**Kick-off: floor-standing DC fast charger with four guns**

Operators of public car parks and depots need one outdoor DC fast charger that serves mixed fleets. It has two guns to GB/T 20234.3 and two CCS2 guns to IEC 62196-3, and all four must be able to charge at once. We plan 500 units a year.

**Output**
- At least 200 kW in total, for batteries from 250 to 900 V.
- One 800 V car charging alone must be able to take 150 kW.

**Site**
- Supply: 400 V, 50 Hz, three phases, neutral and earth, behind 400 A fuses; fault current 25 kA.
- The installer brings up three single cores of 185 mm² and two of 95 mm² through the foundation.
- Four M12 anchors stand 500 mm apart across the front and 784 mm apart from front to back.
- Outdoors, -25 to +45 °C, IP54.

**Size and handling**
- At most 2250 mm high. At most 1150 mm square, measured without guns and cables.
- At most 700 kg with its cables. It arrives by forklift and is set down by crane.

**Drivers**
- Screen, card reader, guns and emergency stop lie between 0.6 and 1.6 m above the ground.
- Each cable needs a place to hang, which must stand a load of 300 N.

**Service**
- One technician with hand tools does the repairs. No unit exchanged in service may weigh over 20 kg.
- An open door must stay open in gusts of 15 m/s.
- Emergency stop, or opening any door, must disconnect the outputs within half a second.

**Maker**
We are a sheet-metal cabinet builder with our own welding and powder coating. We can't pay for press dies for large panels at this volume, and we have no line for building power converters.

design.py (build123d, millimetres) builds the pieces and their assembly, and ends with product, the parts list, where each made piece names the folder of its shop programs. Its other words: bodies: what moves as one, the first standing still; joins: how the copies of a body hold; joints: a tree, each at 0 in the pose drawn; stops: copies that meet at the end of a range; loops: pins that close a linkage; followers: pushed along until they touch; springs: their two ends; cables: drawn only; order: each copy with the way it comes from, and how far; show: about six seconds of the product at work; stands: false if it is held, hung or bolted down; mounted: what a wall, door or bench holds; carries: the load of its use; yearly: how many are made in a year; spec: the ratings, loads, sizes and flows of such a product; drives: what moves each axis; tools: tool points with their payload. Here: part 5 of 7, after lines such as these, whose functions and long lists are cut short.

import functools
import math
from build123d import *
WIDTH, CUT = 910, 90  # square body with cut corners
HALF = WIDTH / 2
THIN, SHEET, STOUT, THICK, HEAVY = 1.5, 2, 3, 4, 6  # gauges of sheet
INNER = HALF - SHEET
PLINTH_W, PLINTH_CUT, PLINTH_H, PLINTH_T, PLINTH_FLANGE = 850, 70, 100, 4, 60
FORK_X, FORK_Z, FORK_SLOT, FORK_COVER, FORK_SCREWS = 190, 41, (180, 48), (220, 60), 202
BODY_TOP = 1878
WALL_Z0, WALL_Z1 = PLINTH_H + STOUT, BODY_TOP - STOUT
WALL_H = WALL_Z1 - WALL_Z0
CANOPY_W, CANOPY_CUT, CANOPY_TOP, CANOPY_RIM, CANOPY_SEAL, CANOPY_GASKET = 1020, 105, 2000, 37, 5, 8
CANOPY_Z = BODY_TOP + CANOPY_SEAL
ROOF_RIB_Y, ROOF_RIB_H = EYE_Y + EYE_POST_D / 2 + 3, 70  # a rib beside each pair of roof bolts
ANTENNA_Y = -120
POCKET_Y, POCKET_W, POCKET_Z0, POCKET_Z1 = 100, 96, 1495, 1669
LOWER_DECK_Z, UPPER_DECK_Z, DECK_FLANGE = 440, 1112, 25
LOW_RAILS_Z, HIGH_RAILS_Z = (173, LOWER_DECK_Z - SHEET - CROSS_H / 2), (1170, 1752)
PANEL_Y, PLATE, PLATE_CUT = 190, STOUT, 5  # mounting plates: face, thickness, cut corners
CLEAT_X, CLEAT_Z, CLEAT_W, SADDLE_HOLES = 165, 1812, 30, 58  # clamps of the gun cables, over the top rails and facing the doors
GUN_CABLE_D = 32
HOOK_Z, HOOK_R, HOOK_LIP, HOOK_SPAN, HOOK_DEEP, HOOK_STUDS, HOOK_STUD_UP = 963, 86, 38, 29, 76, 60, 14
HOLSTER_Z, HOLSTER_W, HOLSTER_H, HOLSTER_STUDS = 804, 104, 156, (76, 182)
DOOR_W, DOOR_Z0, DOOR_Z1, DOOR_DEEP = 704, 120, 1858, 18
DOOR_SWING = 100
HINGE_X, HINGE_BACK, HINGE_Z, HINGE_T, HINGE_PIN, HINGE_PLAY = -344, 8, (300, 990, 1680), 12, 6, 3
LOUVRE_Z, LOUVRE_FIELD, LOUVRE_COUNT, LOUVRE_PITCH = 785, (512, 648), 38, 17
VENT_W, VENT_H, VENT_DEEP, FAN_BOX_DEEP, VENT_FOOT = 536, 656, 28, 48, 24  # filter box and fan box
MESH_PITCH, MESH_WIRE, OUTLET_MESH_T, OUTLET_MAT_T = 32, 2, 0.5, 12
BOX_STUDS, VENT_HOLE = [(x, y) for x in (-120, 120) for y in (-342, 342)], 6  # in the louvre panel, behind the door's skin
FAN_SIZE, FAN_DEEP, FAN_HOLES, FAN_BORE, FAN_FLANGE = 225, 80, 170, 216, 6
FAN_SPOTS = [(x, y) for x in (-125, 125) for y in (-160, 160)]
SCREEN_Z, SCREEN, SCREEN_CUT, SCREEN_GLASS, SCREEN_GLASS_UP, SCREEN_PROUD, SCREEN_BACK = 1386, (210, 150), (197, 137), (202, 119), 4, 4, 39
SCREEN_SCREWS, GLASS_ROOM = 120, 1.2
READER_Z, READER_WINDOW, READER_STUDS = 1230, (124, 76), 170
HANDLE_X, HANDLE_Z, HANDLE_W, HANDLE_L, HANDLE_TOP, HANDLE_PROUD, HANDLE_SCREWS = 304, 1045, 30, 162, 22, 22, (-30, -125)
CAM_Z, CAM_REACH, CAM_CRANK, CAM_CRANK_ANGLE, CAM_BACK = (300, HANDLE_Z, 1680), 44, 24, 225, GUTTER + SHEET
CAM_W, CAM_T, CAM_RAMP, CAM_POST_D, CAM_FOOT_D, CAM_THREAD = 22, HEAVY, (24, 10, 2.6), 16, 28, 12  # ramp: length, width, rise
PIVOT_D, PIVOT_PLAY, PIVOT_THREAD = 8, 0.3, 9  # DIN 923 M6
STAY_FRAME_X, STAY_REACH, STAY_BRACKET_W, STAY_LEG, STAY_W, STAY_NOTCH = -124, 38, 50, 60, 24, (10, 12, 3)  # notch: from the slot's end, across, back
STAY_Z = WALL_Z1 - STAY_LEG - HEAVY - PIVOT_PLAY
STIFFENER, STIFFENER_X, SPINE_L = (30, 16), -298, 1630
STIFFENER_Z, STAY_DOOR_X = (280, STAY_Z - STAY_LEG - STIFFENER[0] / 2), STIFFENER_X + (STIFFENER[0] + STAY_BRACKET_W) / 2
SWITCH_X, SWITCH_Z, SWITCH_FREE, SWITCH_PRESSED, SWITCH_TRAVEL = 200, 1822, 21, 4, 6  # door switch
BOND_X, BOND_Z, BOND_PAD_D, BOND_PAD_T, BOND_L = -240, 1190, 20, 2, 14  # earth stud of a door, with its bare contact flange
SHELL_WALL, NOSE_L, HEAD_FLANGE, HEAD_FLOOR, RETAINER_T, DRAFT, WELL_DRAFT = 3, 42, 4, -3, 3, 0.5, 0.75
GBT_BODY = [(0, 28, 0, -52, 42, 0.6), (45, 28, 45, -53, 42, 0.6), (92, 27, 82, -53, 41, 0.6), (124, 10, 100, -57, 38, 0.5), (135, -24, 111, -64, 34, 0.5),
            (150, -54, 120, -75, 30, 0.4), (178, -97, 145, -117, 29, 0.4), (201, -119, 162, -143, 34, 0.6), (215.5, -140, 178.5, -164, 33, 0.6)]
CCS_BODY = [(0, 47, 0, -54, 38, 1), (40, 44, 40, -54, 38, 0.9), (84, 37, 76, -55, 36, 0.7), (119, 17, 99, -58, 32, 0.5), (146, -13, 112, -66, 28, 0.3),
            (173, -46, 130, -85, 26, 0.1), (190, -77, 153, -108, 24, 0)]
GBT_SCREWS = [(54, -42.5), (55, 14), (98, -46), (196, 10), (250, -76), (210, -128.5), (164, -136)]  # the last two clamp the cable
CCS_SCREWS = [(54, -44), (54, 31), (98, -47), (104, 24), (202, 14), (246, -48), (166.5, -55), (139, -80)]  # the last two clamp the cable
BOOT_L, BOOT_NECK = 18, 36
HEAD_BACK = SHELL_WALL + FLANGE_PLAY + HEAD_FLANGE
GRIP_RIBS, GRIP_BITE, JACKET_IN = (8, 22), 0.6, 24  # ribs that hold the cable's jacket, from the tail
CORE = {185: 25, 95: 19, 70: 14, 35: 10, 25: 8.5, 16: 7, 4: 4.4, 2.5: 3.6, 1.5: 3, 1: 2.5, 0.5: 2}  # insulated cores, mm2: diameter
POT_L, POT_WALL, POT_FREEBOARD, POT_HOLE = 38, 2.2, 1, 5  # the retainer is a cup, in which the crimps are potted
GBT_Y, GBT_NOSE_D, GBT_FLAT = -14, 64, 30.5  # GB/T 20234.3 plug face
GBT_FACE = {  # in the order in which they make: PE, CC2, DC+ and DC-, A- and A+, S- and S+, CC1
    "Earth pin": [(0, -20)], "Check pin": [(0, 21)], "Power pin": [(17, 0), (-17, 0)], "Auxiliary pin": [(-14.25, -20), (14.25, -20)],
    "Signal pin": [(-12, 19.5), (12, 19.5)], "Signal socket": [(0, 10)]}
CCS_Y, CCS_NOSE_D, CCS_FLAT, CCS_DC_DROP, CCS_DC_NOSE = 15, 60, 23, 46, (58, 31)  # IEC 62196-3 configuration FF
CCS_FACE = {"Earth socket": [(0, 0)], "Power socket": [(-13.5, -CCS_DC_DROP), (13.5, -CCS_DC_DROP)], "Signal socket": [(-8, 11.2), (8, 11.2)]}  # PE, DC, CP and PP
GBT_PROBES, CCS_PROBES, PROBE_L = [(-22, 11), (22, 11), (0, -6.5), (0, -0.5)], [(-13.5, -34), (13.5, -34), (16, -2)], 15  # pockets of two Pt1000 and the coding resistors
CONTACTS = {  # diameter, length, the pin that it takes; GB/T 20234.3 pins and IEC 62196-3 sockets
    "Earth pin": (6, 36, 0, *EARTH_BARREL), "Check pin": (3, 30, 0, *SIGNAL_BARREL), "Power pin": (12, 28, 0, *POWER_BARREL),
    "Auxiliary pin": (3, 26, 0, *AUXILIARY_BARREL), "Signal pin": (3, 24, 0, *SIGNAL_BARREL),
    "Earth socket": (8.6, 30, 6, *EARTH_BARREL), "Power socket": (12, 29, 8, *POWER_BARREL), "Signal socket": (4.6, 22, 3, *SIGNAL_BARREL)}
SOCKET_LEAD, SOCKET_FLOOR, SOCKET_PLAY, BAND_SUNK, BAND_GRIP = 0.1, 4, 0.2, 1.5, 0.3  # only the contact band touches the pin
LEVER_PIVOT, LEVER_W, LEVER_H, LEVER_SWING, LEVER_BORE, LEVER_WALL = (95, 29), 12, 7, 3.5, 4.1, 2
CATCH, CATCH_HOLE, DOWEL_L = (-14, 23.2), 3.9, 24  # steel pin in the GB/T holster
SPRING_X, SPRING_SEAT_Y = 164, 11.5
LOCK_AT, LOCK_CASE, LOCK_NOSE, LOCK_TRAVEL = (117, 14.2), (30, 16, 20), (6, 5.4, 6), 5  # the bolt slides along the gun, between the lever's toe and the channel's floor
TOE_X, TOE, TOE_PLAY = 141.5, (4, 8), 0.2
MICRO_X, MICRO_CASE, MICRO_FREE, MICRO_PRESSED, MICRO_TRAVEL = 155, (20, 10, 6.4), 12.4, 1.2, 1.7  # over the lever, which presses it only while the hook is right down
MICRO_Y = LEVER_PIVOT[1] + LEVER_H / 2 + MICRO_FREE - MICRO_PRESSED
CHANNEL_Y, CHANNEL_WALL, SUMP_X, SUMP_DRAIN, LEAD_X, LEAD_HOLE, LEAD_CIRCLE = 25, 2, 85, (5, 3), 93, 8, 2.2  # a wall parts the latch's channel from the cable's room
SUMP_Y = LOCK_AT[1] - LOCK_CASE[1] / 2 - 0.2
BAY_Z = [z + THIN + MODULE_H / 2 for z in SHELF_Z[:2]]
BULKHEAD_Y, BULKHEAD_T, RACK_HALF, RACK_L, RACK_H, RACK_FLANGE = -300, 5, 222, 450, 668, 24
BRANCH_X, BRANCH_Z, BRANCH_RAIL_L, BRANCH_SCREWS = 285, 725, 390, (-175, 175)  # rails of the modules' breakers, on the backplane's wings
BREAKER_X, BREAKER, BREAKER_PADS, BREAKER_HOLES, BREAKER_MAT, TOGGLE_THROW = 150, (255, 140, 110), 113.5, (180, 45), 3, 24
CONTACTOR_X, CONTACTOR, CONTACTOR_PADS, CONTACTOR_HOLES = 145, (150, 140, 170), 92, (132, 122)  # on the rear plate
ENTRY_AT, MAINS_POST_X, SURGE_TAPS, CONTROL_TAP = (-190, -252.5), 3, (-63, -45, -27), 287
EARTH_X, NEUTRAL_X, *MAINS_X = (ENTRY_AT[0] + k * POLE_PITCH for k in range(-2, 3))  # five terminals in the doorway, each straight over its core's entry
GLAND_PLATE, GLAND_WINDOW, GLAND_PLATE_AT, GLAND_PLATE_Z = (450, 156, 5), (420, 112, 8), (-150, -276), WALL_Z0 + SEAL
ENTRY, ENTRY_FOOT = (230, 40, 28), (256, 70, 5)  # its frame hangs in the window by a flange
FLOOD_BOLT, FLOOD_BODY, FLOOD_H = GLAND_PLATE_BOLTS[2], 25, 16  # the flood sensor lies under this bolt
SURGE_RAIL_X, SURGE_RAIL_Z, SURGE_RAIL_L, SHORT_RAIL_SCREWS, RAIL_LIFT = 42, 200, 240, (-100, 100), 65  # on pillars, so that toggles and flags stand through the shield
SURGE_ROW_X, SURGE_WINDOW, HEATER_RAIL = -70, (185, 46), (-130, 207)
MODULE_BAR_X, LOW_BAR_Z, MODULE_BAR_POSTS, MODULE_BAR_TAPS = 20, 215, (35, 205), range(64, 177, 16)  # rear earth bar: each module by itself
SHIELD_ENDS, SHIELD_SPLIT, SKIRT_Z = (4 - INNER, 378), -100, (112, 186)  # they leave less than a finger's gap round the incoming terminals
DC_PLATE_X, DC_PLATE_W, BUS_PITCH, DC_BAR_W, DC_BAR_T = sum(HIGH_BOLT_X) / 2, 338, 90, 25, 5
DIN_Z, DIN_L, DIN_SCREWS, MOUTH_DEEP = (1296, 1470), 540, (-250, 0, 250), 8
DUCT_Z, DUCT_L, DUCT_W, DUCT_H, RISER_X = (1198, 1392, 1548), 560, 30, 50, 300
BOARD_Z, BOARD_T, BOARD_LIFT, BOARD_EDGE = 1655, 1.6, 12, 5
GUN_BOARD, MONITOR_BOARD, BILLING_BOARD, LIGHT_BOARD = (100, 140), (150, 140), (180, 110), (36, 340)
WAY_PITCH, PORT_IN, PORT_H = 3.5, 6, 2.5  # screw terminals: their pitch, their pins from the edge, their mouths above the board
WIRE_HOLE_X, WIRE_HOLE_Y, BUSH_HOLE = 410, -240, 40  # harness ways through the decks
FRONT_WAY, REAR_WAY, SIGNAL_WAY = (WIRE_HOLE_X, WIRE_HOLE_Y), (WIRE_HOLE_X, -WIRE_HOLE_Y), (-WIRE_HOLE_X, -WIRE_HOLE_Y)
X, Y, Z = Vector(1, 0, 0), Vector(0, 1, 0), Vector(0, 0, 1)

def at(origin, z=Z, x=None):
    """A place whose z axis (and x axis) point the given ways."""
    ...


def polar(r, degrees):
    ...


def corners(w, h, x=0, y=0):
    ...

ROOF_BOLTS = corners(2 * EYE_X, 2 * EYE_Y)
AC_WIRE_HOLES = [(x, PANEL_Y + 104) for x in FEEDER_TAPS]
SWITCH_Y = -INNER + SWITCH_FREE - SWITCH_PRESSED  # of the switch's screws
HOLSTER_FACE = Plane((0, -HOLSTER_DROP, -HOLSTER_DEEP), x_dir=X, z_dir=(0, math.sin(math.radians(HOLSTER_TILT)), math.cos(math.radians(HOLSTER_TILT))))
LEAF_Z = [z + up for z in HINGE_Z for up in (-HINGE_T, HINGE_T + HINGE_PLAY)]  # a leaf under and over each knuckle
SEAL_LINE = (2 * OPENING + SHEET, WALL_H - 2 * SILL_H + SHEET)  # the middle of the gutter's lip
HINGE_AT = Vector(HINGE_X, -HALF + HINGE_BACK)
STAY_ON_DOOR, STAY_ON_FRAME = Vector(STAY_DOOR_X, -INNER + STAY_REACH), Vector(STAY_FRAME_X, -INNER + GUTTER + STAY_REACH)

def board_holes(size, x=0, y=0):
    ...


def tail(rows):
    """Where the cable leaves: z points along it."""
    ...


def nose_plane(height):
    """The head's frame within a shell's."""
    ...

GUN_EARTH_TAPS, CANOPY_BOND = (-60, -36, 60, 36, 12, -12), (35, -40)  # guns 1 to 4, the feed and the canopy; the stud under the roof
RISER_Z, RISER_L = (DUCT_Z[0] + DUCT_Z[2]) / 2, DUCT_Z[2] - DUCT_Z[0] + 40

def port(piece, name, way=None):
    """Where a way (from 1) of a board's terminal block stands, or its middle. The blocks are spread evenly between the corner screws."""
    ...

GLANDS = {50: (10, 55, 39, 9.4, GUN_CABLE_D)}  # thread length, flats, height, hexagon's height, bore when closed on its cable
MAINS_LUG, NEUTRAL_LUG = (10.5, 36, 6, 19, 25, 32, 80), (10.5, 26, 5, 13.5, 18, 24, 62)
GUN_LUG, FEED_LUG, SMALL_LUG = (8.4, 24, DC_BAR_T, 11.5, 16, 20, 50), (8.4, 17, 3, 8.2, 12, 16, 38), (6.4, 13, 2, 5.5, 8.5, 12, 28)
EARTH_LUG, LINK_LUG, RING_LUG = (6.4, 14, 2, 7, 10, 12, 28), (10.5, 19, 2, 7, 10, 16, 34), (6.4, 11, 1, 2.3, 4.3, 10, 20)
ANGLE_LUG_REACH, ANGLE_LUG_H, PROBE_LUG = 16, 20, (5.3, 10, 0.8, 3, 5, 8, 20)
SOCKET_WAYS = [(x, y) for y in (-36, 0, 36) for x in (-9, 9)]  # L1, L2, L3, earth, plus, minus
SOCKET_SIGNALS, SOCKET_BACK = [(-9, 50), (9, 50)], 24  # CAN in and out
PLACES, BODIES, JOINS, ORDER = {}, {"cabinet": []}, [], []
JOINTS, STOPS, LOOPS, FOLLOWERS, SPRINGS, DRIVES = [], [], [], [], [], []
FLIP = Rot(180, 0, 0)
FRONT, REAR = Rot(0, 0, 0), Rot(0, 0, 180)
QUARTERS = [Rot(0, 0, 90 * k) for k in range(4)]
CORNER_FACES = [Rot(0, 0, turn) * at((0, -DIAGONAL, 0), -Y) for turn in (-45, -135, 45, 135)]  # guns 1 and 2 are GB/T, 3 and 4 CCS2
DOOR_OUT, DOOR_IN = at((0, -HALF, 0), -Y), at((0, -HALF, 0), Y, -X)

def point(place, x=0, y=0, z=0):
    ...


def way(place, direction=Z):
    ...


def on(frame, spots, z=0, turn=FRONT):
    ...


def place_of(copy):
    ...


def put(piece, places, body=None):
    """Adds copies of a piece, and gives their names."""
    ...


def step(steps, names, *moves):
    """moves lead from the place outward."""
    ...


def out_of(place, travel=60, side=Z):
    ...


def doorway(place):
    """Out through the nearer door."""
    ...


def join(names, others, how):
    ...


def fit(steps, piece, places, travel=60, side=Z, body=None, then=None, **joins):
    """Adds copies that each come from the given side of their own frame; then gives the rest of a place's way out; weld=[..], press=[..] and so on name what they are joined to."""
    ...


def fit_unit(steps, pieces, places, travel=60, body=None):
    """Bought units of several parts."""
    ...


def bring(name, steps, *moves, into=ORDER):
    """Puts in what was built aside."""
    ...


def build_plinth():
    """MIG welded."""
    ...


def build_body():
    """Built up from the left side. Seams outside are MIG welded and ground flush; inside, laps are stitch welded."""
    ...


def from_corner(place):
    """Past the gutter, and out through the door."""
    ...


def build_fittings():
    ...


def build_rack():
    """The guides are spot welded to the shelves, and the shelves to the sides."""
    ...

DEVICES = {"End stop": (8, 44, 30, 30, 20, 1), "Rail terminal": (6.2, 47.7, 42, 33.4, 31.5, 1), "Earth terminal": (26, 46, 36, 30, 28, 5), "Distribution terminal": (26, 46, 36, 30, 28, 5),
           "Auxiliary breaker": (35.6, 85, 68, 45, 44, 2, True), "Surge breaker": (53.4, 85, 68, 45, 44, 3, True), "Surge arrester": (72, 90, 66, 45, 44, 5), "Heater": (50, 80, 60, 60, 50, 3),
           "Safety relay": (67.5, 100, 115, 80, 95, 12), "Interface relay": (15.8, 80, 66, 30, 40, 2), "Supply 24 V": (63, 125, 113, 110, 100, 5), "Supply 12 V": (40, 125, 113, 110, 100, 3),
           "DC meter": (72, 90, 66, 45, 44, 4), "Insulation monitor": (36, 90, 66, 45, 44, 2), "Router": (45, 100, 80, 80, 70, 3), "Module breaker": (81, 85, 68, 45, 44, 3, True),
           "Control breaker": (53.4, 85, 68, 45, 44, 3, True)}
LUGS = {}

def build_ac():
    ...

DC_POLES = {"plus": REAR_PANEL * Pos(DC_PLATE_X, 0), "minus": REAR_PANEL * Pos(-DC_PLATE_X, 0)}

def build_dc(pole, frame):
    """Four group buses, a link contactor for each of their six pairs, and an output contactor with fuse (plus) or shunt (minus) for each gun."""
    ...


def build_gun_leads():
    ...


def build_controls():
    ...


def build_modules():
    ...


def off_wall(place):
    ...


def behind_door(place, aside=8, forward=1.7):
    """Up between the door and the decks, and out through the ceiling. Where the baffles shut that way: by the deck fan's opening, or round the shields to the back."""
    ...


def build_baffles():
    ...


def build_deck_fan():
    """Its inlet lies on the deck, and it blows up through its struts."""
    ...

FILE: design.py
def build_door(side, turn):
    """Before the coat, the louvre panel is laser welded watertight all round, and ribs, posts and knuckles are stitch welded."""
    steps, body, inside, outside = [], f"{side} door", turn * DOOR_IN, turn * DOOR_OUT
    add_on = functools.partial(fit, steps, body=body)
    leaf = add_on(side.capitalize() + " door", [inside])
    middle, vent, aside = (DOOR_Z0 + DOOR_Z1) / 2, inside * Pos(0, LOUVRE_Z, SHEET), []
    louvres = fit(aside, "Louvre panel", [outside * Pos(0, LOUVRE_Z, -SHEET - THIN)], body=body, weld=leaf)
    fit(aside, "Louvre stud", on(vent, BOX_STUDS), 20, -Z, body, press=louvres)
    bring(f"{side} louvres", aside, out_of(vent), into=steps)
    add_on("Hinge knuckle", [turn * Pos(HINGE_AT + Z * z) for z in HINGE_Z], side=Y, weld=leaf)
    ribs = add_on("Door rib", on(inside, [(0, z) for z in STIFFENER_Z], SHEET + STIFFENER[1]), weld=leaf)
    spine = add_on("Door spine", on(inside, [(-STIFFENER_X, STAY_Z - SPINE_L / 2)], SHEET + STIFFENER[1], Rot(0, 0, 90)), weld=leaf + ribs)
    add_on("Cam post", on(inside, [(-HANDLE_X, z) for z in CAM_Z[::2]], SHEET), weld=leaf)
    add_on("Stay bracket", [turn * Pos(STAY_DOOR_X, -INNER, STAY_Z)], side=Y, weld=leaf + spine + ribs[1:])
    bond = add_on("Earth stud", [inside * Pos(-BOND_X, BOND_Z, SHEET)], weld=leaf)
    reader, box = inside * Pos(0, READER_Z, SHEET), vent * Pos(0, 0, THIN)
    reader_studs = [(s * READER_STUDS / 2, 0) for s in (-1, 1)]
    if side == "front":
        add_on("Reader stud", on(reader, reader_studs, -SHEET), 20, -Z, press=leaf)
    strips = add_on("Cross gasket", on(inside, [(0, middle + s * SEAL_LINE[1] / 2) for s in (-1, 1)], SHEET), glue=leaf)
    add_on("Upright gasket", on(inside, [(s * SEAL_LINE[0] / 2, middle) for s in (-1, 1)], SHEET, Rot(0, 0, 90)), glue=leaf + strips)
    if side == "front":
        step(steps, put("Filter mat", [box], body) + put("Insect mesh", [box * Pos(0, 0, VENT_DEEP - SHEET - 1)], body), out_of(box))
    else:
        mesh, box = box, box * Pos(0, 0, OUTLET_MESH_T)
        step(steps, put("Outlet mesh", [mesh], body) + put("Outlet mat", [box], body), out_of(box))
    piece, nut, foot = ("Filter box", "Knurled nut", SHEET) if side == "front" else ("Fan box", "Nut M5", STOUT)
    add_on(piece, [box])
    add_on(nut, on(box, BOX_STUDS, foot))
    if side == "front":
        add_on("Reader window", [reader], glue=leaf)
        add_on("Card reader", [reader])
        add_on("Nut M4", on(reader, reader_studs, 6))
        fit_unit(steps, ["Touch panel", "Touch glass"], [outside * Pos(0, SCREEN_Z)], body=body)
        join(["Touch glass-1"], ["Touch panel-1"], "glue")
        clamp, aside, lift = inside * Pos(0, SCREEN_Z, SHEET), [], SCREEN_BACK - SHEET
        carrier = fit(aside, "Screen clamp", [clamp], body=body)
        fit(aside, "Board standoff", on(clamp, board_holes(BILLING_BOARD), lift), 20, -Z, body, press=carrier)
        bring("screen clamp", aside, out_of(clamp), into=steps)
        add_on("Screw M4x10", on(clamp, [(s * SCREEN_SCREWS / 2, 0) for s in (-1, 1)], SCREEN_BACK))
        add_on("Billing board", [clamp * Pos(0, 0, lift + BOARD_LIFT)])
        add_on("Screw M3x6", on(clamp, board_holes(BILLING_BOARD), lift + BOARD_LIFT + BOARD_T))
    else:
        for k, place in enumerate(on(box, FAN_SPOTS, FAN_BOX_DEEP), 1):
            fan = put("Fan frame", [place], body) + put("Fan rotor", [place], f"fan {k}")
            step(steps, fan, out_of(place))
            add_on("Fan guard", [place * Pos(0, 0, FAN_DEEP)])
            add_on("Screw M5x90", on(place, corners(FAN_HOLES, FAN_HOLES), FAN_DEEP + SHEET), 110)  # with thread locker
            JOINTS.append({"name": f"fan {k}", "type": "hinge", "on": body, "moves": f"fan {k}", "at": point(place, 0, 0, FAN_DEEP / 2), "axis": way(place)})
            DRIVES.append({"joint": f"fan {k}", "by": fan, "rated": 0.14, "peak": 0.2, "speed": 15600, "brake": False})
    handle, cams = outside * Pos(HANDLE_X, HANDLE_Z), on(inside, [(-HANDLE_X, z) for z in CAM_Z], CAM_BACK)
    grip = put("Handle housing", [handle], body) + put("Handle lever", [handle], f"{side} handle")
    step(steps, grip, out_of(handle))
    add_on("Screw M5x8", on(inside, [(-HANDLE_X, HANDLE_Z + y) for y in HANDLE_SCREWS], SHEET))
    stay = turn * at(STAY_ON_DOOR + Z * (STAY_Z + PIVOT_PLAY / 2), Z, STAY_ON_FRAME - STAY_ON_DOOR)
    link = fit(steps, "Door stay", [stay], 15, body=f"{side} stay")
    add_on("Long pivot screw", [turn * Pos(STAY_ON_DOOR + Z * STAY_Z)], 20)

    switch = turn * at((SWITCH_X, SWITCH_Y, SWITCH_Z), -Z)
    unit = put("Door switch", [switch]) + put("Door switch plunger", [switch * Pos(0, -SWITCH_PRESSED)], f"{side} switch")
    step(ORDER, unit, Z * -15, doorway(switch))
    fit(ORDER, "Screw M4x35", on(switch, [(-10, 0), (10, 0)], 30))
    LUGS[body] = []
    for stud, into, carrier, then in (("Earth stud-1" if side == "front" else "Earth stud-2", ORDER, None, off_wall), (bond[0], steps, body, None)):
        place = place_of(stud) * Pos(0, 0, BOND_PAD_T) * (REAR if carrier else FRONT)
        LUGS[body] += fit(into, "Lug 16", [place], 20, body=carrier, then=then)
        fit(into, "Nut M6", [place * Pos(0, 0, SMALL_LUG[2])], 20, body=carrier, then=then)
    pins, drawn = [], 2 * HINGE_T + HINGE_PLAY + 4
    for k, z in enumerate(LEAF_Z[1::2], 1):
        name, place = f"{side} hinge pin {k}", turn * Pos(HINGE_AT + Z * (z + HINGE_T))
        pins += fit(ORDER, "Hinge pin", [place], 50, body=name, then=lambda place: [doorway(place)])
        JOINTS.append({"name": name, "type": "turn-slide", "on": "cabinet", "moves": name, "at": point(place), "axis": [0, 0, 1], "range": [0, drawn], "lifts_off": True})
    bring(body, steps, doorway(outside))
    ORDER[-1]["aside"] = {pin: [0, 0, drawn] for pin in pins}  # the pins are dropped in once the door is in place, with it open

    crank, axis = Pos(polar(CAM_CRANK, 180 - CAM_CRANK_ANGLE) + Z * CAM_T), way(inside)
    cam_bodies, on_post = [f"{side} lower cam", f"{side} handle", f"{side} upper cam"], ("End cam", "Long pivot screw", body)
    for name, place, (piece, screw, carrier) in zip(cam_bodies, cams, (on_post, ("Handle cam", "Bolt M6x12", cam_bodies[1]), on_post)):
        fit(ORDER, piece, [place], 13, body=name, then=behind_door)
        fit(ORDER, screw, [place * Pos(0, 0, 0 if carrier == body else CAM_T)], 16, body=carrier, then=lambda place: behind_door(place, 16, 6))  # with thread locker
    for name, place in zip(cam_bodies[::2], cams[::2]):
        JOINTS.append({"name": name, "type": "hinge", "on": body, "moves": name, "at": point(place), "axis": axis})
        LOOPS.append({"between": [f"{side} rod", name], "at": point(place * crank), "axis": axis})
    fit(ORDER, "Latch rod", [cams[1] * crank], 6, body=f"{side} rod", then=lambda place: [Z * WALL_H])
    for name, place in zip(cam_bodies, cams):
        fit(ORDER, "Pivot screw", [place * crank], 13, body=name, then=lambda place: behind_door(place, -33))
    pin = fit(ORDER, "Long pivot screw", [turn * at(STAY_ON_FRAME + Z * (WALL_Z1 - STAY_LEG), -Z)], 20, then=lambda place: [out_of(inside), Z * 200])
    JOINTS.extend([
        {"name": body, "type": "hinge", "on": "cabinet", "moves": body, "at": point(turn, HINGE_AT.X, HINGE_AT.Y, HINGE_Z[1]), "axis": [0, 0, -1], "range": [0, DOOR_SWING],
         "after": {f"{side} handle": 90}},
        {"name": f"{side} handle", "type": "hinge", "on": body, "moves": f"{side} handle", "at": point(handle), "axis": axis, "range": [0, 90], "holds_by": grip},
        {"name": f"{side} rod", "type": "hinge", "on": f"{side} handle", "moves": f"{side} rod", "at": point(cams[1] * crank), "axis": axis},
        {"name": f"{side} stay", "type": "hinge", "on": body, "moves": f"{side} stay", "at": point(stay), "axis": [0, 0, 1]},
        {"name": f"{side} switch", "type": "slide", "on": "cabinet", "moves": f"{side} switch", "at": point(switch, 0, 12, 12.5), "axis": way(outside),
         "range": [SWITCH_PRESSED - SWITCH_TRAVEL, SWITCH_PRESSED]}])
    LOOPS.append({"between": [f"{side} stay", "cabinet"], "type": "slot", "at": point(place_of(pin[0])), "axis": [0, 0, 1], "along": way(stay, X)})
    STOPS.append({"joint": body, "at": DOOR_SWING, "between": link + pin})
    FOLLOWERS.append({"joint": f"{side} switch", "between": [unit[1], leaf[0]], "toward": 1})


GUN_FRAMES = [face * Pos(0, HOLSTER_Z) * HOLSTER_FACE.location * at((0, 0, 0), -X, Z) for face in CORNER_FACES]
GUN_PULL = 150


def build_gun(number, frame):
    steps, body, gbt = [], f"gun {number}", number <= 2
    kind, height, face, probes, screws, rows = (("GBT", GBT_Y, GBT_FACE, GBT_PROBES, GBT_SCREWS, GBT_BODY) if gbt else
                                                ("CCS", CCS_Y, CCS_FACE, CCS_PROBES, CCS_SCREWS, CCS_BODY))
    nose, aside = frame * nose_plane(height).location, []
    half = fit(steps, f"{kind} shell", [frame], body=body)
    carrier = fit(aside, f"{kind} head", [nose], body=body)
    LUGS[body] = {}
    for name, spots in face.items():
        places, (_, length, pin, *_) = on(nose, spots, HEAD_FLOOR), CONTACTS[name]
        if not pin and name != "Power pin":
            LUGS[body][name] = fit(aside, name, places, body=body)
            continue
        for k, place in enumerate(places, 1):
            pair = []
            metal = fit(pair, name, [place], body=body)
            if pin:  # the socket's mouth is rolled in over the band
                fit(pair, name.replace("socket", "band"), [place * Pos(0, 0, BAND_SUNK - length)], side=-Z, body=body, crimp=metal)
            else:
                fit(pair, "Pin tip", [place], side=-Z, body=body, overmould=metal)
            bring(f"{name.lower()} {number}.{k}", pair, out_of(place), into=aside)
            LUGS[body].setdefault(name, []).extend(metal)
    fit(aside, "Heat probe", on(nose, probes[:2], HEAD_FLOOR), body=body, glue=carrier)
    fit(aside, f"{kind} resistor", on(nose, probes[2:], HEAD_FLOOR), body=body, glue=carrier)
    cup = fit(aside, f"{kind} retainer", [nose * Pos(0, 0, HEAD_BACK)], body=body, glue=carrier)  # bedded in epoxy on the head's rim and on every seat
    resin = put(f"{kind} potting", [nose], body)
    aside.append({"put": resin, "in_place": "poured"})
    join(resin, carrier + cup, "glue")
    bring(f"head {number}", aside, out_of(frame, 80), into=steps)
    fit(steps, "Cable boot", [frame * tail(rows)], side=X, body=body)
    fit(steps, "Cable ferrule", [frame * tail(rows) * Pos(0, 0, -sum(GRIP_RIBS) / 2)], side=X, body=body)
    # In its cup a GB/T gun is held by its latch, a CCS gun by the slope and by friction; out of it, in the hand, it goes as far as its cable lets it
    slide = {"name": body, "type": "slide", "on": "cabinet", "moves": body, "at": point(nose), "axis": way(nose), "range": [0, GUN_PULL], "comes_out": True, "holds_by": "hand"}
    JOINTS.append(slide)
    STOPS.append({"joint": body, "at": 0, "between": [half[0], f"{kind} holster-{2 - number % 2}"]})  # it slides down the cup onto the holster's face
    if gbt:
        pivot, lock, micro, spring = frame * Pos(*LEVER_PIVOT), frame * Pos(*LOCK_AT), frame * Pos(MICRO_X, MICRO_Y) * REAR, frame * at((SPRING_X, SPRING_SEAT_Y, 0), Y)
        latch, bolt, feeler = f"latch {number}", f"lock {number}", f"latch switch {number}"
        solenoid = put("Lock case", [lock], body) + put("Lock bolt", [lock], bolt)
        step(steps, solenoid, out_of(frame))
        sensor = put("Microswitch", [micro], body) + put("Microswitch button", [micro * Pos(0, -MICRO_PRESSED)], feeler)
        step(steps, sensor, out_of(frame))
        join(sensor[:1], half, "glue")
        fit(steps, "Lead grommet", [frame * at((LEAD_X, SUMP_Y, 0), Y, Z)], side=X, body=body)
        fit(steps, "Dowel pin", [pivot * Pos(0, 0, -DOWEL_L / 2)], body=body)
        aside = []
        lever = fit(aside, "Latch lever", [pivot], body=latch)
        coil = fit(aside, "Latch spring", [spring], side=-Z, body=body)
        bring(latch, aside, out_of(frame), into=steps)
        slide["after"] = {latch: LEVER_SWING}
        JOINTS.extend([
            {"name": latch, "type": "hinge", "on": body, "moves": latch, "at": point(pivot), "axis": way(frame, -Z), "range": [0, LEVER_SWING]},
            {"name": bolt, "type": "slide", "on": body, "moves": bolt, "at": point(lock), "axis": way(frame, X), "range": [0, LOCK_TRAVEL]},
            {"name": feeler, "type": "slide", "on": body, "moves": feeler, "at": point(micro), "axis": way(micro, Y), "range": [MICRO_PRESSED - MICRO_TRAVEL, MICRO_PRESSED]}])
        SPRINGS.append({"copy": coil[0], "from": [body, point(spring)], "to": [latch, point(frame, SPRING_X, LEVER_PIVOT[1] - LEVER_H / 2)]})
        FOLLOWERS.append({"joint": feeler, "between": [sensor[1], lever[0]], "toward": 1})
        DRIVES.append({"joint": bolt, "by": solenoid, "rated": 3, "peak": 6, "speed": 80, "brake": False})
    fit(steps, f"{kind} cover", [frame], body=body)  # a bead of silicone seals the rebate, the head's groove and the floor of the latch's channel
    fit(steps, "Gun screw", on(frame, screws, 4), body=body)
    bring(body, steps, out_of(nose, GUN_PULL))
    if gbt:
        catch = frame * Pos(*CATCH) * (FLIP if number == 1 else FRONT) * Pos(0, 0, -DOWEL_L / 2)  # from the door's side
        fit(ORDER, "Catch pin", [catch], DOWEL_L + 2, then=lambda place: [out_of(nose, -10), *from_corner(place)[1:]], press=[f"GBT holster-{number}"])


def build_canopy():
    """TIG welded and ground."""
    steps, roof_top = [], Pos(0, ANTENNA_Y, CANOPY_TOP)
    roof = fit(steps, "Roof", [Pos(0, 0, CANOPY_TOP) * Rot(0, 180, 0)])
    ribs = fit(steps, "Roof rib", [turn * at((0, -ROOF_RIB_Y, CANOPY_TOP - SHEET), -Y) for turn in (FRONT, REAR)], side=-Y, weld=roof)
    longs = fit(steps, "Long soffit", [turn * Pos(0, HALF, CANOPY_Z) for turn in QUARTERS], side=-Z, weld=roof)
    join(ribs, longs[1::2], "weld")
    for k, turn in enumerate(QUARTERS):
        fit(steps, "Corner soffit", [turn * Rot(0, 0, 45) * Pos(0, (WIDTH - CANOPY_CUT) / math.sqrt(2), CANOPY_Z)], side=-Z, weld=roof + [longs[k], longs[(k + 1) % 4]])
    stud = at((*CANOPY_BOND, CANOPY_TOP - SHEET), -Z)
    fit(steps, "Earth stud", [stud], weld=roof)
    LUGS["canopy"] += fit(steps, "Lug 16", [stud * Pos(0, 0, BOND_PAD_T)])
    fit(steps, "Nut M6", [stud * Pos(0, 0, BOND_PAD_T + SMALL_LUG[2])])
    fit(steps, "Antenna", [roof_top])
    fit(steps, "Antenna nut", [roof_top], side=-Z)
    fit(ORDER, "Canopy gasket", [Pos(0, 0, BODY_TOP)], 150, glue=["Ceiling-1"])
    bring("canopy", steps, Z * 150)
    fit(ORDER, "Sealing washer", on(FRONT, ROOF_BOLTS, CANOPY_TOP))
    fit(ORDER, "Roof bolt", on(FRONT, ROOF_BOLTS, CANOPY_TOP + SHEET))


def build_covers():
    places = [turn * at((s * FORK_X, -PLINTH_W / 2, FORK_Z), -Y) for turn in (FRONT, REAR) for s in (-1, 1)]
    fit(ORDER, "Fork cover", places)
    fit(ORDER, "Cover screw", [place * Pos(k * FORK_SCREWS / 2, 0, SHEET) for place in places for k in (-1, 1)])


def build_cabinet():
    build_body()
    build_fittings()
    build_rack()
    build_ac()
    for pole, frame in DC_POLES.items():
        build_dc(pole, frame)
    build_gun_leads()
    build_controls()
    for number, frame in enumerate(GUN_FRAMES, 1):
        build_gun(number, frame)
    build_baffles()
    build_modules()
    build_door("front", FRONT)
    build_deck_fan()
    build_door("rear", REAR)
    build_canopy()
    build_covers()


PLINTH_RAILS = build_plinth()
build_cabinet()


# ======================================================================== Cables

CABLES, RISER_TAKEN, WAYS_TAKEN = [], {-1: 0, 1: 0}, {}
PHASES, BLUE, EARTH, RED, SHEATH = ("brown plastic", "black plastic", "grey plastic"), "blue plastic", "green plastic", "red plastic", "dark grey plastic"
ORANGE, WHITE, NAVY = "orange plastic", "white plastic", "#1b2450 plastic"  # IEC 60204-1 keeps light blue for the neutral
MONITOR, BILLING, SAFETY, EARTH_BLOCK = "Monitor board-1", "Billing board-1", "Safety relay-1", "Earth terminal-1"
PLUS_24, ZERO_VOLTS, SAFE_24 = (f"Distribution terminal-{k}" for k in (1, 2, 3))  # the last is live while the safety relay is closed
JACKET_END = CLEAT_W / 2 + 15  # a gun cable is stripped clear of the rail's edge
PROOF_CORE = {16: 8, 2.5: 5, 1: 4.5}  # double insulated and proof against short circuits, where a thin core is tapped off a bar
POLES = {"plus": RED, "minus": "black plastic"}

# How a gun's cable hangs. From the gun to the hook: out from the corner face, across it (only in NEAR_LOOP), height. From the hook to the pocket: along the wall, height.
GBT_LOOP = [(328, 545), (400, 369), (387, 247), (300, 165), (191, 143), (72, 200), (30, 392)]
CCS_LOOP = [(310, 597), (426, 364), (443, 259), (371, 119), (245, 92), (113, 138), (45, 319)]
NEAR_LOOP = [(330, 7, 552), (392, 37, 399), (400, 71, 301), (362, 110, 206), (282, 135, 135), (205, 137, 110), (112, 122, 128), (48, 99, 249)]
OVER_HOOK = [(34, 94, 330), (34, 82, 110), (36, 56, 19), (38, 0, 0), (36, -56, 19), (14, -80, 100)]  # out, across, below the crown
SIDE_LOOPS = ([(342, 660), (310, 320), (280, 222), (226, 189), (170, 209), (130, 277), (104, 420), (88, 990), (90, 1400)],
              [(362, 620), (348, 430), (324, 285), (284, 212), (230, 192), (180, 216), (147, 287), (127, 430), (116, 990), (112, 1400)])


def lay(d, finish, through):
    CABLES.append({"d": d, "finish": finish, "through": [[body, [round(v, 2) for v in p], [round(v, 4) + 0.0 for v in t.normalized()]] for body, p, t in through]})


def run(d, finish, *course):
    """A cable along straight lines with bent corners; a name among the points is the body that carries those after it."""
    body, points = "cabinet", []
    for item in course:
        if isinstance(item, str):
            body = item
        elif not points or (Vector(item) - points[-1][1]).length > 0.5:
            points.append((body, Vector(item)))
    legs = [b - a for (_, a), (_, b) in zip(points, points[1:])]
    wanted = [0, *(4 * d * math.tan(math.radians(a.get_angle(b)) / 2) for a, b in zip(legs, legs[1:])), 0]
    room = [min(1, (leg.length - 0.5) / (a + b + 1e-9)) for leg, a, b in zip(legs, wanted, wanted[1:])]
    through = [(*points[0], legs[0])]
    for k, (body, p) in enumerate(points[1:-1]):
        cut = wanted[k + 1] * min(room[k:k + 2])
        if cut > 0.3:
            through += [(body, p - legs[k].normalized() * cut, legs[k]), (body, p + legs[k + 1].normalized() * cut, legs[k + 1])]
    lay(d, finish, through + [(*points[-1], legs[-1])])


def spot(copy, x=0, y=0, z=0):
    return (place_of(copy) * Pos(x, y, z)).position


def mouth(copy, size):
    """Where the cable enters a straight lug."""
    return spot(copy, 0, -size[6], size[4] / 2)


def angle_mouth(copy):
    return spot(copy, ANGLE_LUG_REACH, 0, ANGLE_LUG_H)


def trace(start, *changes):
    """Points that each differ from the one before in the coordinates named."""
    points = [Vector(start)]
    for change in changes:
        points.append(Vector([change.get(axis, value) for axis, value in zip("xyz", points[-1])]))
    return points


def wire_gun(number, frame, face, gland, saddle):
    gbt, body, r = number <= 2, f"gun {number}", GUN_CABLE_D / 2
    rows, sx, sy = GBT_BODY if gbt else CCS_BODY, math.copysign(1, face.position.X), math.copysign(1, face.position.Y)
    hand, boot = sx * sy, frame * tail(rows)  # hand: toward the door, across the corner face

    def before(out, across, z):
        return (face * Pos(hand * across, z, out)).position

    loop = NEAR_LOOP if number == 1 else [(out, 12 * k + 12, z) for k, (out, z) in enumerate(GBT_LOOP if gbt else CCS_LOOP)]
    side = SIDE_LOOPS[number != 1]
    points = [boot.position + out_of(boot, BOOT_L), *(before(*p) for p in loop), *(before(out, across, HOOK_Z + r - drop) for out, across, drop in OVER_HOOK)]
    points += [Vector(sx * (HALF + r + 6), sy * y, z) for y, z in side]
    points += [Vector(sx * (HALF + r - 4), sy * (POCKET_Y + side[-1][0]) / 2, POCKET_Z0 + 35), gland.position + out_of(gland, GLANDS[50][2] + 15)]
    hanging = [("cabinet", b, (b - a).normalized() * (c - b).length + (c - b).normalized() * (b - a).length) for a, b, c in zip(points, points[1:], points[2:])]
    clamped, across = saddle.position + out_of(saddle, r), X * -sx
    stripped, entered = clamped + across * JACKET_END, gland.position + out_of(gland, -20)
    lay(GUN_CABLE_D, "black rubber", [(body, boot.position + out_of(boot, -JACKET_IN), out_of(boot)), (body, points[0], out_of(boot)), *hanging,
                                      *(("cabinet", p, -out_of(gland)) for p in (points[-1], entered)),
                                      ("cabinet", clamped + Vector(sx * 104, sy * -42, -35), Vector(sx * -10, sy * 6, 7)),  # over the cross rail's edge
                                      ("cabinet", clamped - across * CLEAT_W / 2, across), ("cabinet", stripped, across)])
    for k, (pole, colour) in enumerate(POLES.items()):
        end, start, height = mouth(LUGS["gun " + pole][4 - number], GUN_LUG), stripped + Y * (7.5 - 15 * k), CLEAT_Z + 15 * k + (50 if sy < 0 else 10)
        corner = start + across * (45 + 15 * k)
        run(CORE[70], colour, start, corner, Vector(corner.X, end.Y - (75 if sy < 0 else 0), height), Vector(end.X, end.Y, height), end)
    end = mouth(LUGS["gun earth"][number - 1], EARTH_LUG)
    run(CORE[25], EARTH, *trace(stripped + Z * 11, {"x": stripped.X - sx * 20}, {"x": end.X + sx * 25, "y": end.Y + 30 * (sy > 0), "z": end.Z + 55}, {"x": end.X, "y": end.Y}), end)


def wire_contacts(number, frame):
    """Inside a gun: from the contacts, probes and lock to the end of the cable's jacket, and the coding resistors by which vehicle and charger know that it is plugged in."""
    gbt, body = number <= 2, f"gun {number}"
    rows, height, probes, knee, kind = (GBT_BODY, GBT_Y, GBT_PROBES, Vector(112, -23), "pin") if gbt else (CCS_BODY, CCS_Y, CCS_PROBES, Vector(115, -29), "socket")
    ends = {name: [(frame.inverse() * place_of(copy) * Pos(0, 0, CONTACTS[name][4])).position for copy in group] for name, group in LUGS[body].items()}
    pockets, (earth,), pilot = [Vector(HEAD_FLOOR + PROBE_L, height + y, -x) for x, y in probes], ends["Earth " + kind], ends["Signal socket"][0]

    def jumper(d, colour, *points):
        run(d, colour, body, *((frame * Pos(p)).position for p in points))

    def core(d, colour, seat, *points):
        jumper(d, colour, *points, (tail(rows) * Pos(*seat, -JACKET_IN)).position)

    clear, through = HEAD_BACK + POT_L + 3, SUMP_Y - 8  # behind the potting; under the sump's grommet
    for start, colour in zip(ends["Power " + kind], POLES.values()):
        beside = math.copysign(7.5, start.Z)
        core(CORE[70], colour, (beside, 0), *trace(start, {"x": clear}), knee + Z * beside)
    core(CORE[25], EARTH, (0, -11), *trace(earth, {"x": clear}), *([knee + Vector(-35, -9), knee + Vector(5, -20, 21), knee + Vector(35, -54, 19)] if gbt else [knee + Vector(-25, 38)]))
    for end, aside in ((ends["Check pin" if gbt else "Signal socket"][-1], 0.6), (earth, -0.6)):  # from CC2 or PP to PE
        jumper(1.2, WHITE, *trace(pockets[2] + Y * aside, {"x": clear}, {"y": end.Y, "z": end.Z}), end)
    leads = [(1.5, SHEATH, trace(start, {"x": clear})) for start in [pilot, *ends.get("Signal pin", [])]]
    leads += [(1.5, SHEATH, trace(start + Z * aside, {"x": clear})) for start in pockets[:2] for aside in (-0.75, 0.75)]
    if gbt:
        leads += [(CORE[4], colour, trace(start, {"x": clear})) for start, colour in zip(ends["Auxiliary pin"], (NAVY, RED))]
        leads += [(1.5, SHEATH, trace((LOCK_AT[0] - LOCK_CASE[0] / 2, LOCK_AT[1] - u, v), {"x": LEAD_X + u}, {"y": through}))
                  for u, v in corners(math.sqrt(3) * LEAD_CIRCLE, LEAD_CIRCLE)]  # the lock's coil and its feedback contact
        jumper(1.2, WHITE, *trace(pockets[3] + Y * 0.6, {"x": clear}, {"y": pilot.Y}), pilot)
        for s, end in ((-1, pockets[3] - Y * 0.6), (1, earth)):  # from CC1 through resistor and latch switch to PE: 12 V pressed, 6 V free, 4 V latched in the inlet
            start = (MICRO_X - MICRO_CASE[0] / 2, MICRO_Y - 2, 1.5 * s)
            jumper(1.2, WHITE, *trace(start, {"x": TOE_X - 6}, {"x": LEAD_X + 12, "y": LEVER_PIVOT[1] + 7, "z": 12 * s}, {"y": CHANNEL_Y}, {"x": LEAD_X + 2, "y": CHANNEL_Y - 5},
                                      {"x": LEAD_X, "y": SUMP_Y + 6, "z": LEAD_CIRCLE * s}, {"y": through}, {"x": clear + 8, "y": end.Y, "z": end.Z}), end)
    for k, (d, colour, lead) in enumerate(leads, 1):
        s = math.copysign(1, lead[-1].Z + (-1) ** k * 0.1)
        rise = [] if gbt or lead[-1].Y > 0 else [Vector(70, -24, s * 20)]  # beside the power cores
        core(d, colour, (s * (4 + k % 4), 10), *lead, *rise, knee + Vector(k % 4 * 1.6, -4, s * (16 + k // 4 * 1.6)))


def wire_mains():
    """The installer's cables, up from the foundation."""
    sizes = [(185, MAINS_LUG)] * 3 + [(95, NEUTRAL_LUG)] * 2
    for copy, (section, size), colour in zip(LUGS["mains"], sizes, (*PHASES, BLUE, EARTH)):
        end = mouth(copy, size)
        lay(CORE[section], colour, [("cabinet", p, Z) for p in (*(Vector(end.X, ENTRY_AT[1], z) for z in (5, GLAND_PLATE_Z + STOUT + ENTRY_FOOT[2])), end)])


def wire_group(column, x):
    """Two modules, one above the other."""
    (hole, lane), under, side = AC_WIRE_HOLES[column], LOWER_DECK_Z - 14, math.copysign(1, x)
    sockets = [[spot(f"Module socket-{2 * column + row + 1}", *p, SOCKET_BACK - 10) for p in SOCKET_WAYS] for row in range(2)]
    for row, ways in enumerate(sockets):
        number = 2 * column + row
        for phase, colour in enumerate(PHASES):
            start, end = angle_mouth(LUGS["module mains"][row][3 * column + phase]), ways[phase]
            (line,), (load,) = (terminal(f"Module breaker-{number + 1}", phase, s) for s in (side, -side))
            run(PROOF_CORE[16], colour, *trace(start, {"y": lane + 8 * (phase - 1)}, {"x": hole + 8 * row - 4, "z": under}, {"z": LOWER_DECK_Z + 40 + 9 * (number % 4)},
                                               {"x": side * (BRANCH_X + 70 + 9 * (number % 4))}, {"z": line.Z}, {"y": line.Y}), line)
            run(CORE[16], colour, *trace(load, {"x": side * (RACK_HALF - 8 * phase)}, {"y": load.Y + 46 + 8 * (number % 4)}, {"x": end.X, "z": end.Z}), end)
        start, end, beside = mouth(LUGS["module earth"][7 - number], SMALL_LUG), ways[3], 2 * row - 1
        run(CORE[16], EARTH, *trace(start, {"z": start.Z - 25 - 8 * column}, {"x": hole + 24 * beside, "y": lane}, {"z": under - 45}, {"x": hole + 12 * beside, "z": under},
                                    {"z": end.Z}, {"x": end.X, "y": end.Y + 60}), end)
        for k, (pole, colour) in enumerate(POLES.items()):
            start, end = mouth(LUGS["feed " + pole][3 - column][row], FEED_LUG), ways[4 + k]
            drop = end.X + (end.X - x) * 2 * (1 - row)  # the lower module's leads pass outside the upper one's
            run(CORE[35], colour, *trace(start, {"z": UPPER_DECK_Z - 35}, {"x": drop, "y": start.Y + 10 + 28 * k, "z": BAY_Z[1] + 25}, {"z": end.Z}, {"x": end.X, "y": end.Y + 14}), end)


def board_way(copy, name, way=None):
    return spot(copy, *port(copy.rpartition("-")[0], name, way), BOARD_T + PORT_H)


def free_way(block):
    """The next way of a distribution block: the upper five, then the lower."""
    taken = WAYS_TAKEN[block] = WAYS_TAKEN.get(block, -1) + 1
    return block, taken % 5, 1 if taken < 5 else -1

def terminal(copy, *which):
    """Into the nearest duct from a rail device's terminal (pole, and 1 above or -1 below) or a block at a board's lower edge (name, way)."""
    piece = copy.rpartition("-")[0]
    if piece in DEVICES:
        (pole, end), (width, height, _, _, shoulder, poles) = which, DEVICES[piece][:6]
        start = spot(copy, (pole - (poles - 1) / 2) * width / poles, end * (height / 2 - MOUTH_DEEP), 0.55 * shoulder + 5.5)
    else:
        start, end = board_way(copy, *which), -1
    if start.Z < UPPER_DECK_Z:
        return [start]
    duct = min((z for z in DUCT_Z if (z - start.Z) * end > 0), key=lambda z: abs(z - start.Z))
    slot, y = max(-260, min(260, 20 * round(start.X / 20))), max(start.Y - start.X % 20, -PANEL_Y - DUCT_H + 13)
    return trace(start, {"z": start.Z + end * 9}, {"x": slot, "y": y, "z": duct - end * (DUCT_W / 2 + 1)}, {"z": duct})


def to_riser(course, side):
    return course + trace(course[-1], {"x": side * RISER_X})[1:]


def link(d, colour, a, b):
    """Between two terminals on the control plate."""
    a, b = terminal(*a), terminal(*b)
    if a[-1].Z != b[-1].Z:
        side = math.copysign(1, a[-1].X + b[-1].X)
        a, b = to_riser(a, side), to_riser(b, side)
    run(d, colour, *a, *b[::-1])


def field(d, colour, course, target):
    """From outside the control plate, through a slot of the nearer riser duct, to a terminal."""
    last = course[-1]
    side = int(math.copysign(1, last.X))
    inner = to_riser(terminal(*target), side)
    RISER_TAKEN[side] += 1
    slots = [RISER_Z + 20 * k for k in range(-7, 6) if abs(RISER_Z + 20 * k - inner[-1].Z) > 7 * d and abs(RISER_Z + 20 * k - last.Z) > 7 * d]
    z, y = slots[RISER_TAKEN[side] % len(slots)], -PANEL_Y - 14 - 5.5 * (RISER_TAKEN[side] % 5)
    run(d, colour, *course, "cabinet", *trace(last, {"y": y, "z": z}, {"x": side * RISER_X})[1:], *inner[::-1])


def overhead(d, course, name, way):
    """On from beside the control plate, over the boards and down into a block at the monitor board's upper edge."""
    end = board_way(MONITOR, name, way)
    run(d, SHEATH, *course, *trace(course[-1], {"z": end.Z + 20 + 2 * way}, {"x": end.X, "y": end.Y})[1:], end)


def up_through(course, hole, seat):
    """On from the last point, up through a harness way of the decks; seat is the cable's place in the bundle."""
    x, y, _ = Vector(hole) + (polar(10, 45 * seat) if seat < 8 else polar(3, 120 * seat))
    rise = [{"x": x, "y": y}, {"z": UPPER_DECK_Z + 40}] if y < 0 else [{"x": x, "y": y}, {"z": HIGH_RAILS_Z[0] + 34 + 7 * seat}, {"y": WIRE_HOLE_Y}]
    return course + ["cabinet"] + trace(course[-1], *rise)[1:]


def round_plate(start, height, lane):
    """From a part on a DC plate, over the bars, round the plate's outer edge and forward."""
    x = math.copysign(DC_PLATE_X + DC_PLATE_W / 2 + 10 + 4 * lane, start.X)
    under_pocket = [{"z": POCKET_Z0 - 4 * lane}] if start.Z > POCKET_Z0 else []
    return trace(start, {"y": PANEL_Y + height}, {"x": x}, *under_pocket, {"y": -PANEL_Y - DUCT_H / 2})


def wire_arrester():
    """From any incoming bar through the arrester to the earth bar is less than 0.5 m."""
    under = SURGE_RAIL_Z - 64
    *poles, neutral, earth = (terminal("Surge arrester-1", k, -1)[0] for k in range(5))
    for k, (copy, into, colour) in enumerate(zip(LUGS["surge"], poles, PHASES)):
        (line,), (load,) = (terminal("Surge breaker-1", k, end) for end in (1, -1))
        run(PROOF_CORE[16], colour, *trace(angle_mouth(copy), {"x": line.X, "y": line.Y}), line)
        run(CORE[16], colour, *trace(load, {"y": load.Y + 7 * (k - 1), "z": under}, {"x": into.X}), into)
    run(PROOF_CORE[16], BLUE, *trace(mouth(LUGS["neutral"][0], SMALL_LUG), {"x": MAINS_X[1]}, {"x": SURGE_ROW_X, "z": under + 30}, {"x": neutral.X, "y": neutral.Y, "z": under - 6}), neutral)
    run(CORE[16], EARTH, *trace(mouth(LUGS["arrester earth"], SMALL_LUG), {"z": under + 40}, {"x": earth.X, "y": earth.Y + 45, "z": under}, {"y": earth.Y}), earth)
    flags = [spot(copy, 0, DEVICES[copy[:-2]][1] / 2, 12) for copy in ("Surge breaker-1", "Surge arrester-1")]  # their signal contacts, in series
    over, behind = {"z": SURGE_RAIL_Z + 52}, {"y": -PANEL_Y - 26}
    run(3, SHEATH, *trace(flags[0], over, {"x": flags[1].X - 4}), flags[1] - X * 4)
    field(3, SHEATH, up_through(trace(flags[1], over, behind, {"z": SURGE_RAIL_Z + 20}, {"x": WIRE_HOLE_X - 30}), FRONT_WAY, 3), ("Router-1", 2, 1))


def wire_ac():
    floor, deck = GLAND_PLATE_Z + 25, LOWER_DECK_Z - 10
    for k, (copy, colour) in enumerate(zip(LUGS["auxiliary"], PHASES)):  # the auxiliaries' own tap, behind the main breaker
        (line,), (load,) = (terminal("Control breaker-1", k, end) for end in (-1, 1))
        run(PROOF_CORE[16], colour, *trace(angle_mouth(copy), {"y": line.Y + 9 * (k - 2)}, {"z": floor - 10}, {"x": line.X, "y": line.Y}), line)
        course = trace(load, {"z": SURGE_RAIL_Z + 52}, {"y": -PANEL_Y - 52 + 5 * k}, {"z": SURGE_RAIL_Z + 25}, {"x": WIRE_HOLE_X - 30})
        field(CORE[2.5], colour, up_through(course, FRONT_WAY, k), (f"Auxiliary breaker-{k + 1}", 0, 1))
    course = trace(mouth(LUGS["neutral"][1], RING_LUG), {"x": MAINS_X[0]}, {"x": MAINS_X[1], "y": -PANEL_Y - 26, "z": SURGE_RAIL_Z - 12}, {"x": WIRE_HOLE_X - 30})
    field(PROOF_CORE[2.5], BLUE, up_through(course, FRONT_WAY, 6.7), ("Auxiliary breaker-1", 1, 1))
    across, guns, controls = (mouth(copy, size) for copy, size in zip(LUGS["earth"], (EARTH_LUG, EARTH_LUG, RING_LUG)))
    end = mouth(LUGS["earth link"], LINK_LUG)
    run(CORE[25], EARTH, *trace(across, {"z": floor - 16}, {"x": end.X, "y": end.Y}), end)
    course, end = up_through(trace(guns, {"z": floor}), FRONT_WAY, 4.2), mouth(LUGS["gun earth"][4], EARTH_LUG)
    run(CORE[25], EARTH, *course, *trace(course[-1], {"z": end.Z + 10}, {"x": end.X, "z": end.Z + 45}, {"y": end.Y})[1:], end)
    field(CORE[2.5], EARTH, up_through(trace(controls, {"z": floor + 20}), FRONT_WAY, 5.4), free_way(EARTH_BLOCK))
    for k, (colour, target) in enumerate(((PHASES[2], ("Interface relay-2", 1, 1)), (BLUE, ("Rail terminal-2", 0, -1)))):
        field(CORE[1], colour, up_through(trace(spot("AC contactor-1", 30 * k - 15, CONTACTOR[1] / 2, 50 + 6 * k), {"z": deck}), REAR_WAY, 8 + k), target)
    for k, colour in enumerate((RED, WHITE)):  # shunt trip
        field(CORE[1], colour, up_through(trace(spot("Breaker case-1", 6 * k + 18, BREAKER[1] / 2, 64 + 4 * k), {"z": deck + 4}), FRONT_WAY, 8 + k), (MONITOR, "relays", 5 + k))
    field(3, SHEATH, up_through(trace(spot("Flood sensor-1", 10, FLOOD_BODY, FLOOD_H), {"z": floor + 15}, {"x": WIRE_HOLE_X}, {"z": SKIRT_Z[1] + 10}), FRONT_WAY, 10), (MONITOR, "sensors", 3.5))
    loop, report = (up_through(trace(spot("AC contactor-1", 30 + 10 * k, CONTACTOR[1] / 2, 64 + 6 * k), {"z": deck}), REAR_WAY, 3 + 4 * k) for k in (0, 1))  # its mirror contacts
    field(3, SHEATH, loop, (SAFETY, 9, -1))
    overhead(3, report, "mains open", 1.5)
    for k, (colour, target) in enumerate(((PHASES[2], ("Rail terminal-3", 0, -1)), (BLUE, ("Rail terminal-4", 0, -1)), (EARTH, free_way(EARTH_BLOCK)))):
        course = trace(terminal("Heater-1", k, -1)[0], {"z": WALL_Z0 + 14 - 3 * k}, {"y": AC_WIRE_HOLES[0][1]}, {"x": WIRE_HOLE_X + 25}, {"z": LOW_BAR_Z + 10 * k})
        field(CORE[1], colour, up_through(course, REAR_WAY, k), target)


def wire_supplies():
    one, two, three = (f"Auxiliary breaker-{k}" for k in (1, 2, 3))
    fans, mains = "Interface relay-1", "Interface relay-2"
    for a, b in ((one, two), (two, three)):
        link(CORE[2.5], BLUE, (a, 1, 1), (b, 1, 1))
    for breaker, phase, supply in ((one, 0, "Supply 24 V-1"), (two, 1, "Supply 12 V-1"), (two, 1, "Supply 12 V-2")):
        for k, (colour, source) in enumerate(((PHASES[phase], (breaker, 0, -1)), (BLUE, (breaker, 1, -1)), (EARTH, free_way(EARTH_BLOCK)))):
            link(CORE[1], colour, source, (supply, k, -1))
    for k, (colour, block) in enumerate(((RED, PLUS_24), (NAVY, ZERO_VOLTS))):
        link(CORE[2.5], colour, ("Supply 24 V-1", k, 1), free_way(block))
        link(CORE[1], colour, free_way(block), (SAFETY, k, 1))
        link(CORE[1], colour, free_way(block), ("Router-1", k, -1))
        for n in (1, 2):
            link(CORE[4], colour, (f"Supply 12 V-{n}", k, 1), (f"Gun board-{n}", "12 V", k + 1))
    for colour, a, b in ((PHASES[2], (three, 0, -1), (fans, 0, 1)), (PHASES[2], (fans, 1, 1), ("Rail terminal-1", 0, 1)), (BLUE, (three, 1, -1), ("Rail terminal-2", 0, 1)),
                         (PHASES[2], (three, 0, -1), ("Rail terminal-3", 0, 1)), (BLUE, (three, 1, -1), ("Rail terminal-4", 0, 1)),
                         (RED, free_way(PLUS_24), (SAFETY, 6, 1)), (ORANGE, (SAFETY, 7, 1), free_way(SAFE_24)), (EARTH, free_way(EARTH_BLOCK), free_way(ZERO_VOLTS)),
                         (PHASES[2], (fans, 0, 1), (SAFETY, 3, 1)), (PHASES[2], (SAFETY, 4, 1), (mains, 0, 1))):
        link(CORE[1], colour, a, b)
    for board in (MONITOR, *(f"Gun board-{n}" for n in range(1, 5))):
        for way, (colour, block) in enumerate(((RED, PLUS_24), (NAVY, ZERO_VOLTS), (ORANGE, SAFE_24)), 1):
            source = free_way(block)
            if block == SAFE_24 and board != MONITOR:  # the coils' supply passes the overcurrent relay of the gun's meter
                meter = board.replace("Gun board", "DC meter")
                link(CORE[1], colour, source, (meter, 2, -1))
                source = (meter, 3, -1)
            link(CORE[1], colour, source, (board, "supply", way))
    for way, (relay, colour) in enumerate((relay, colour) for relay in (fans, mains) for colour in (RED, WHITE)):
        link(CORE[0.5], colour, (MONITOR, "relays", way + 1), (relay, way % 2, -1))
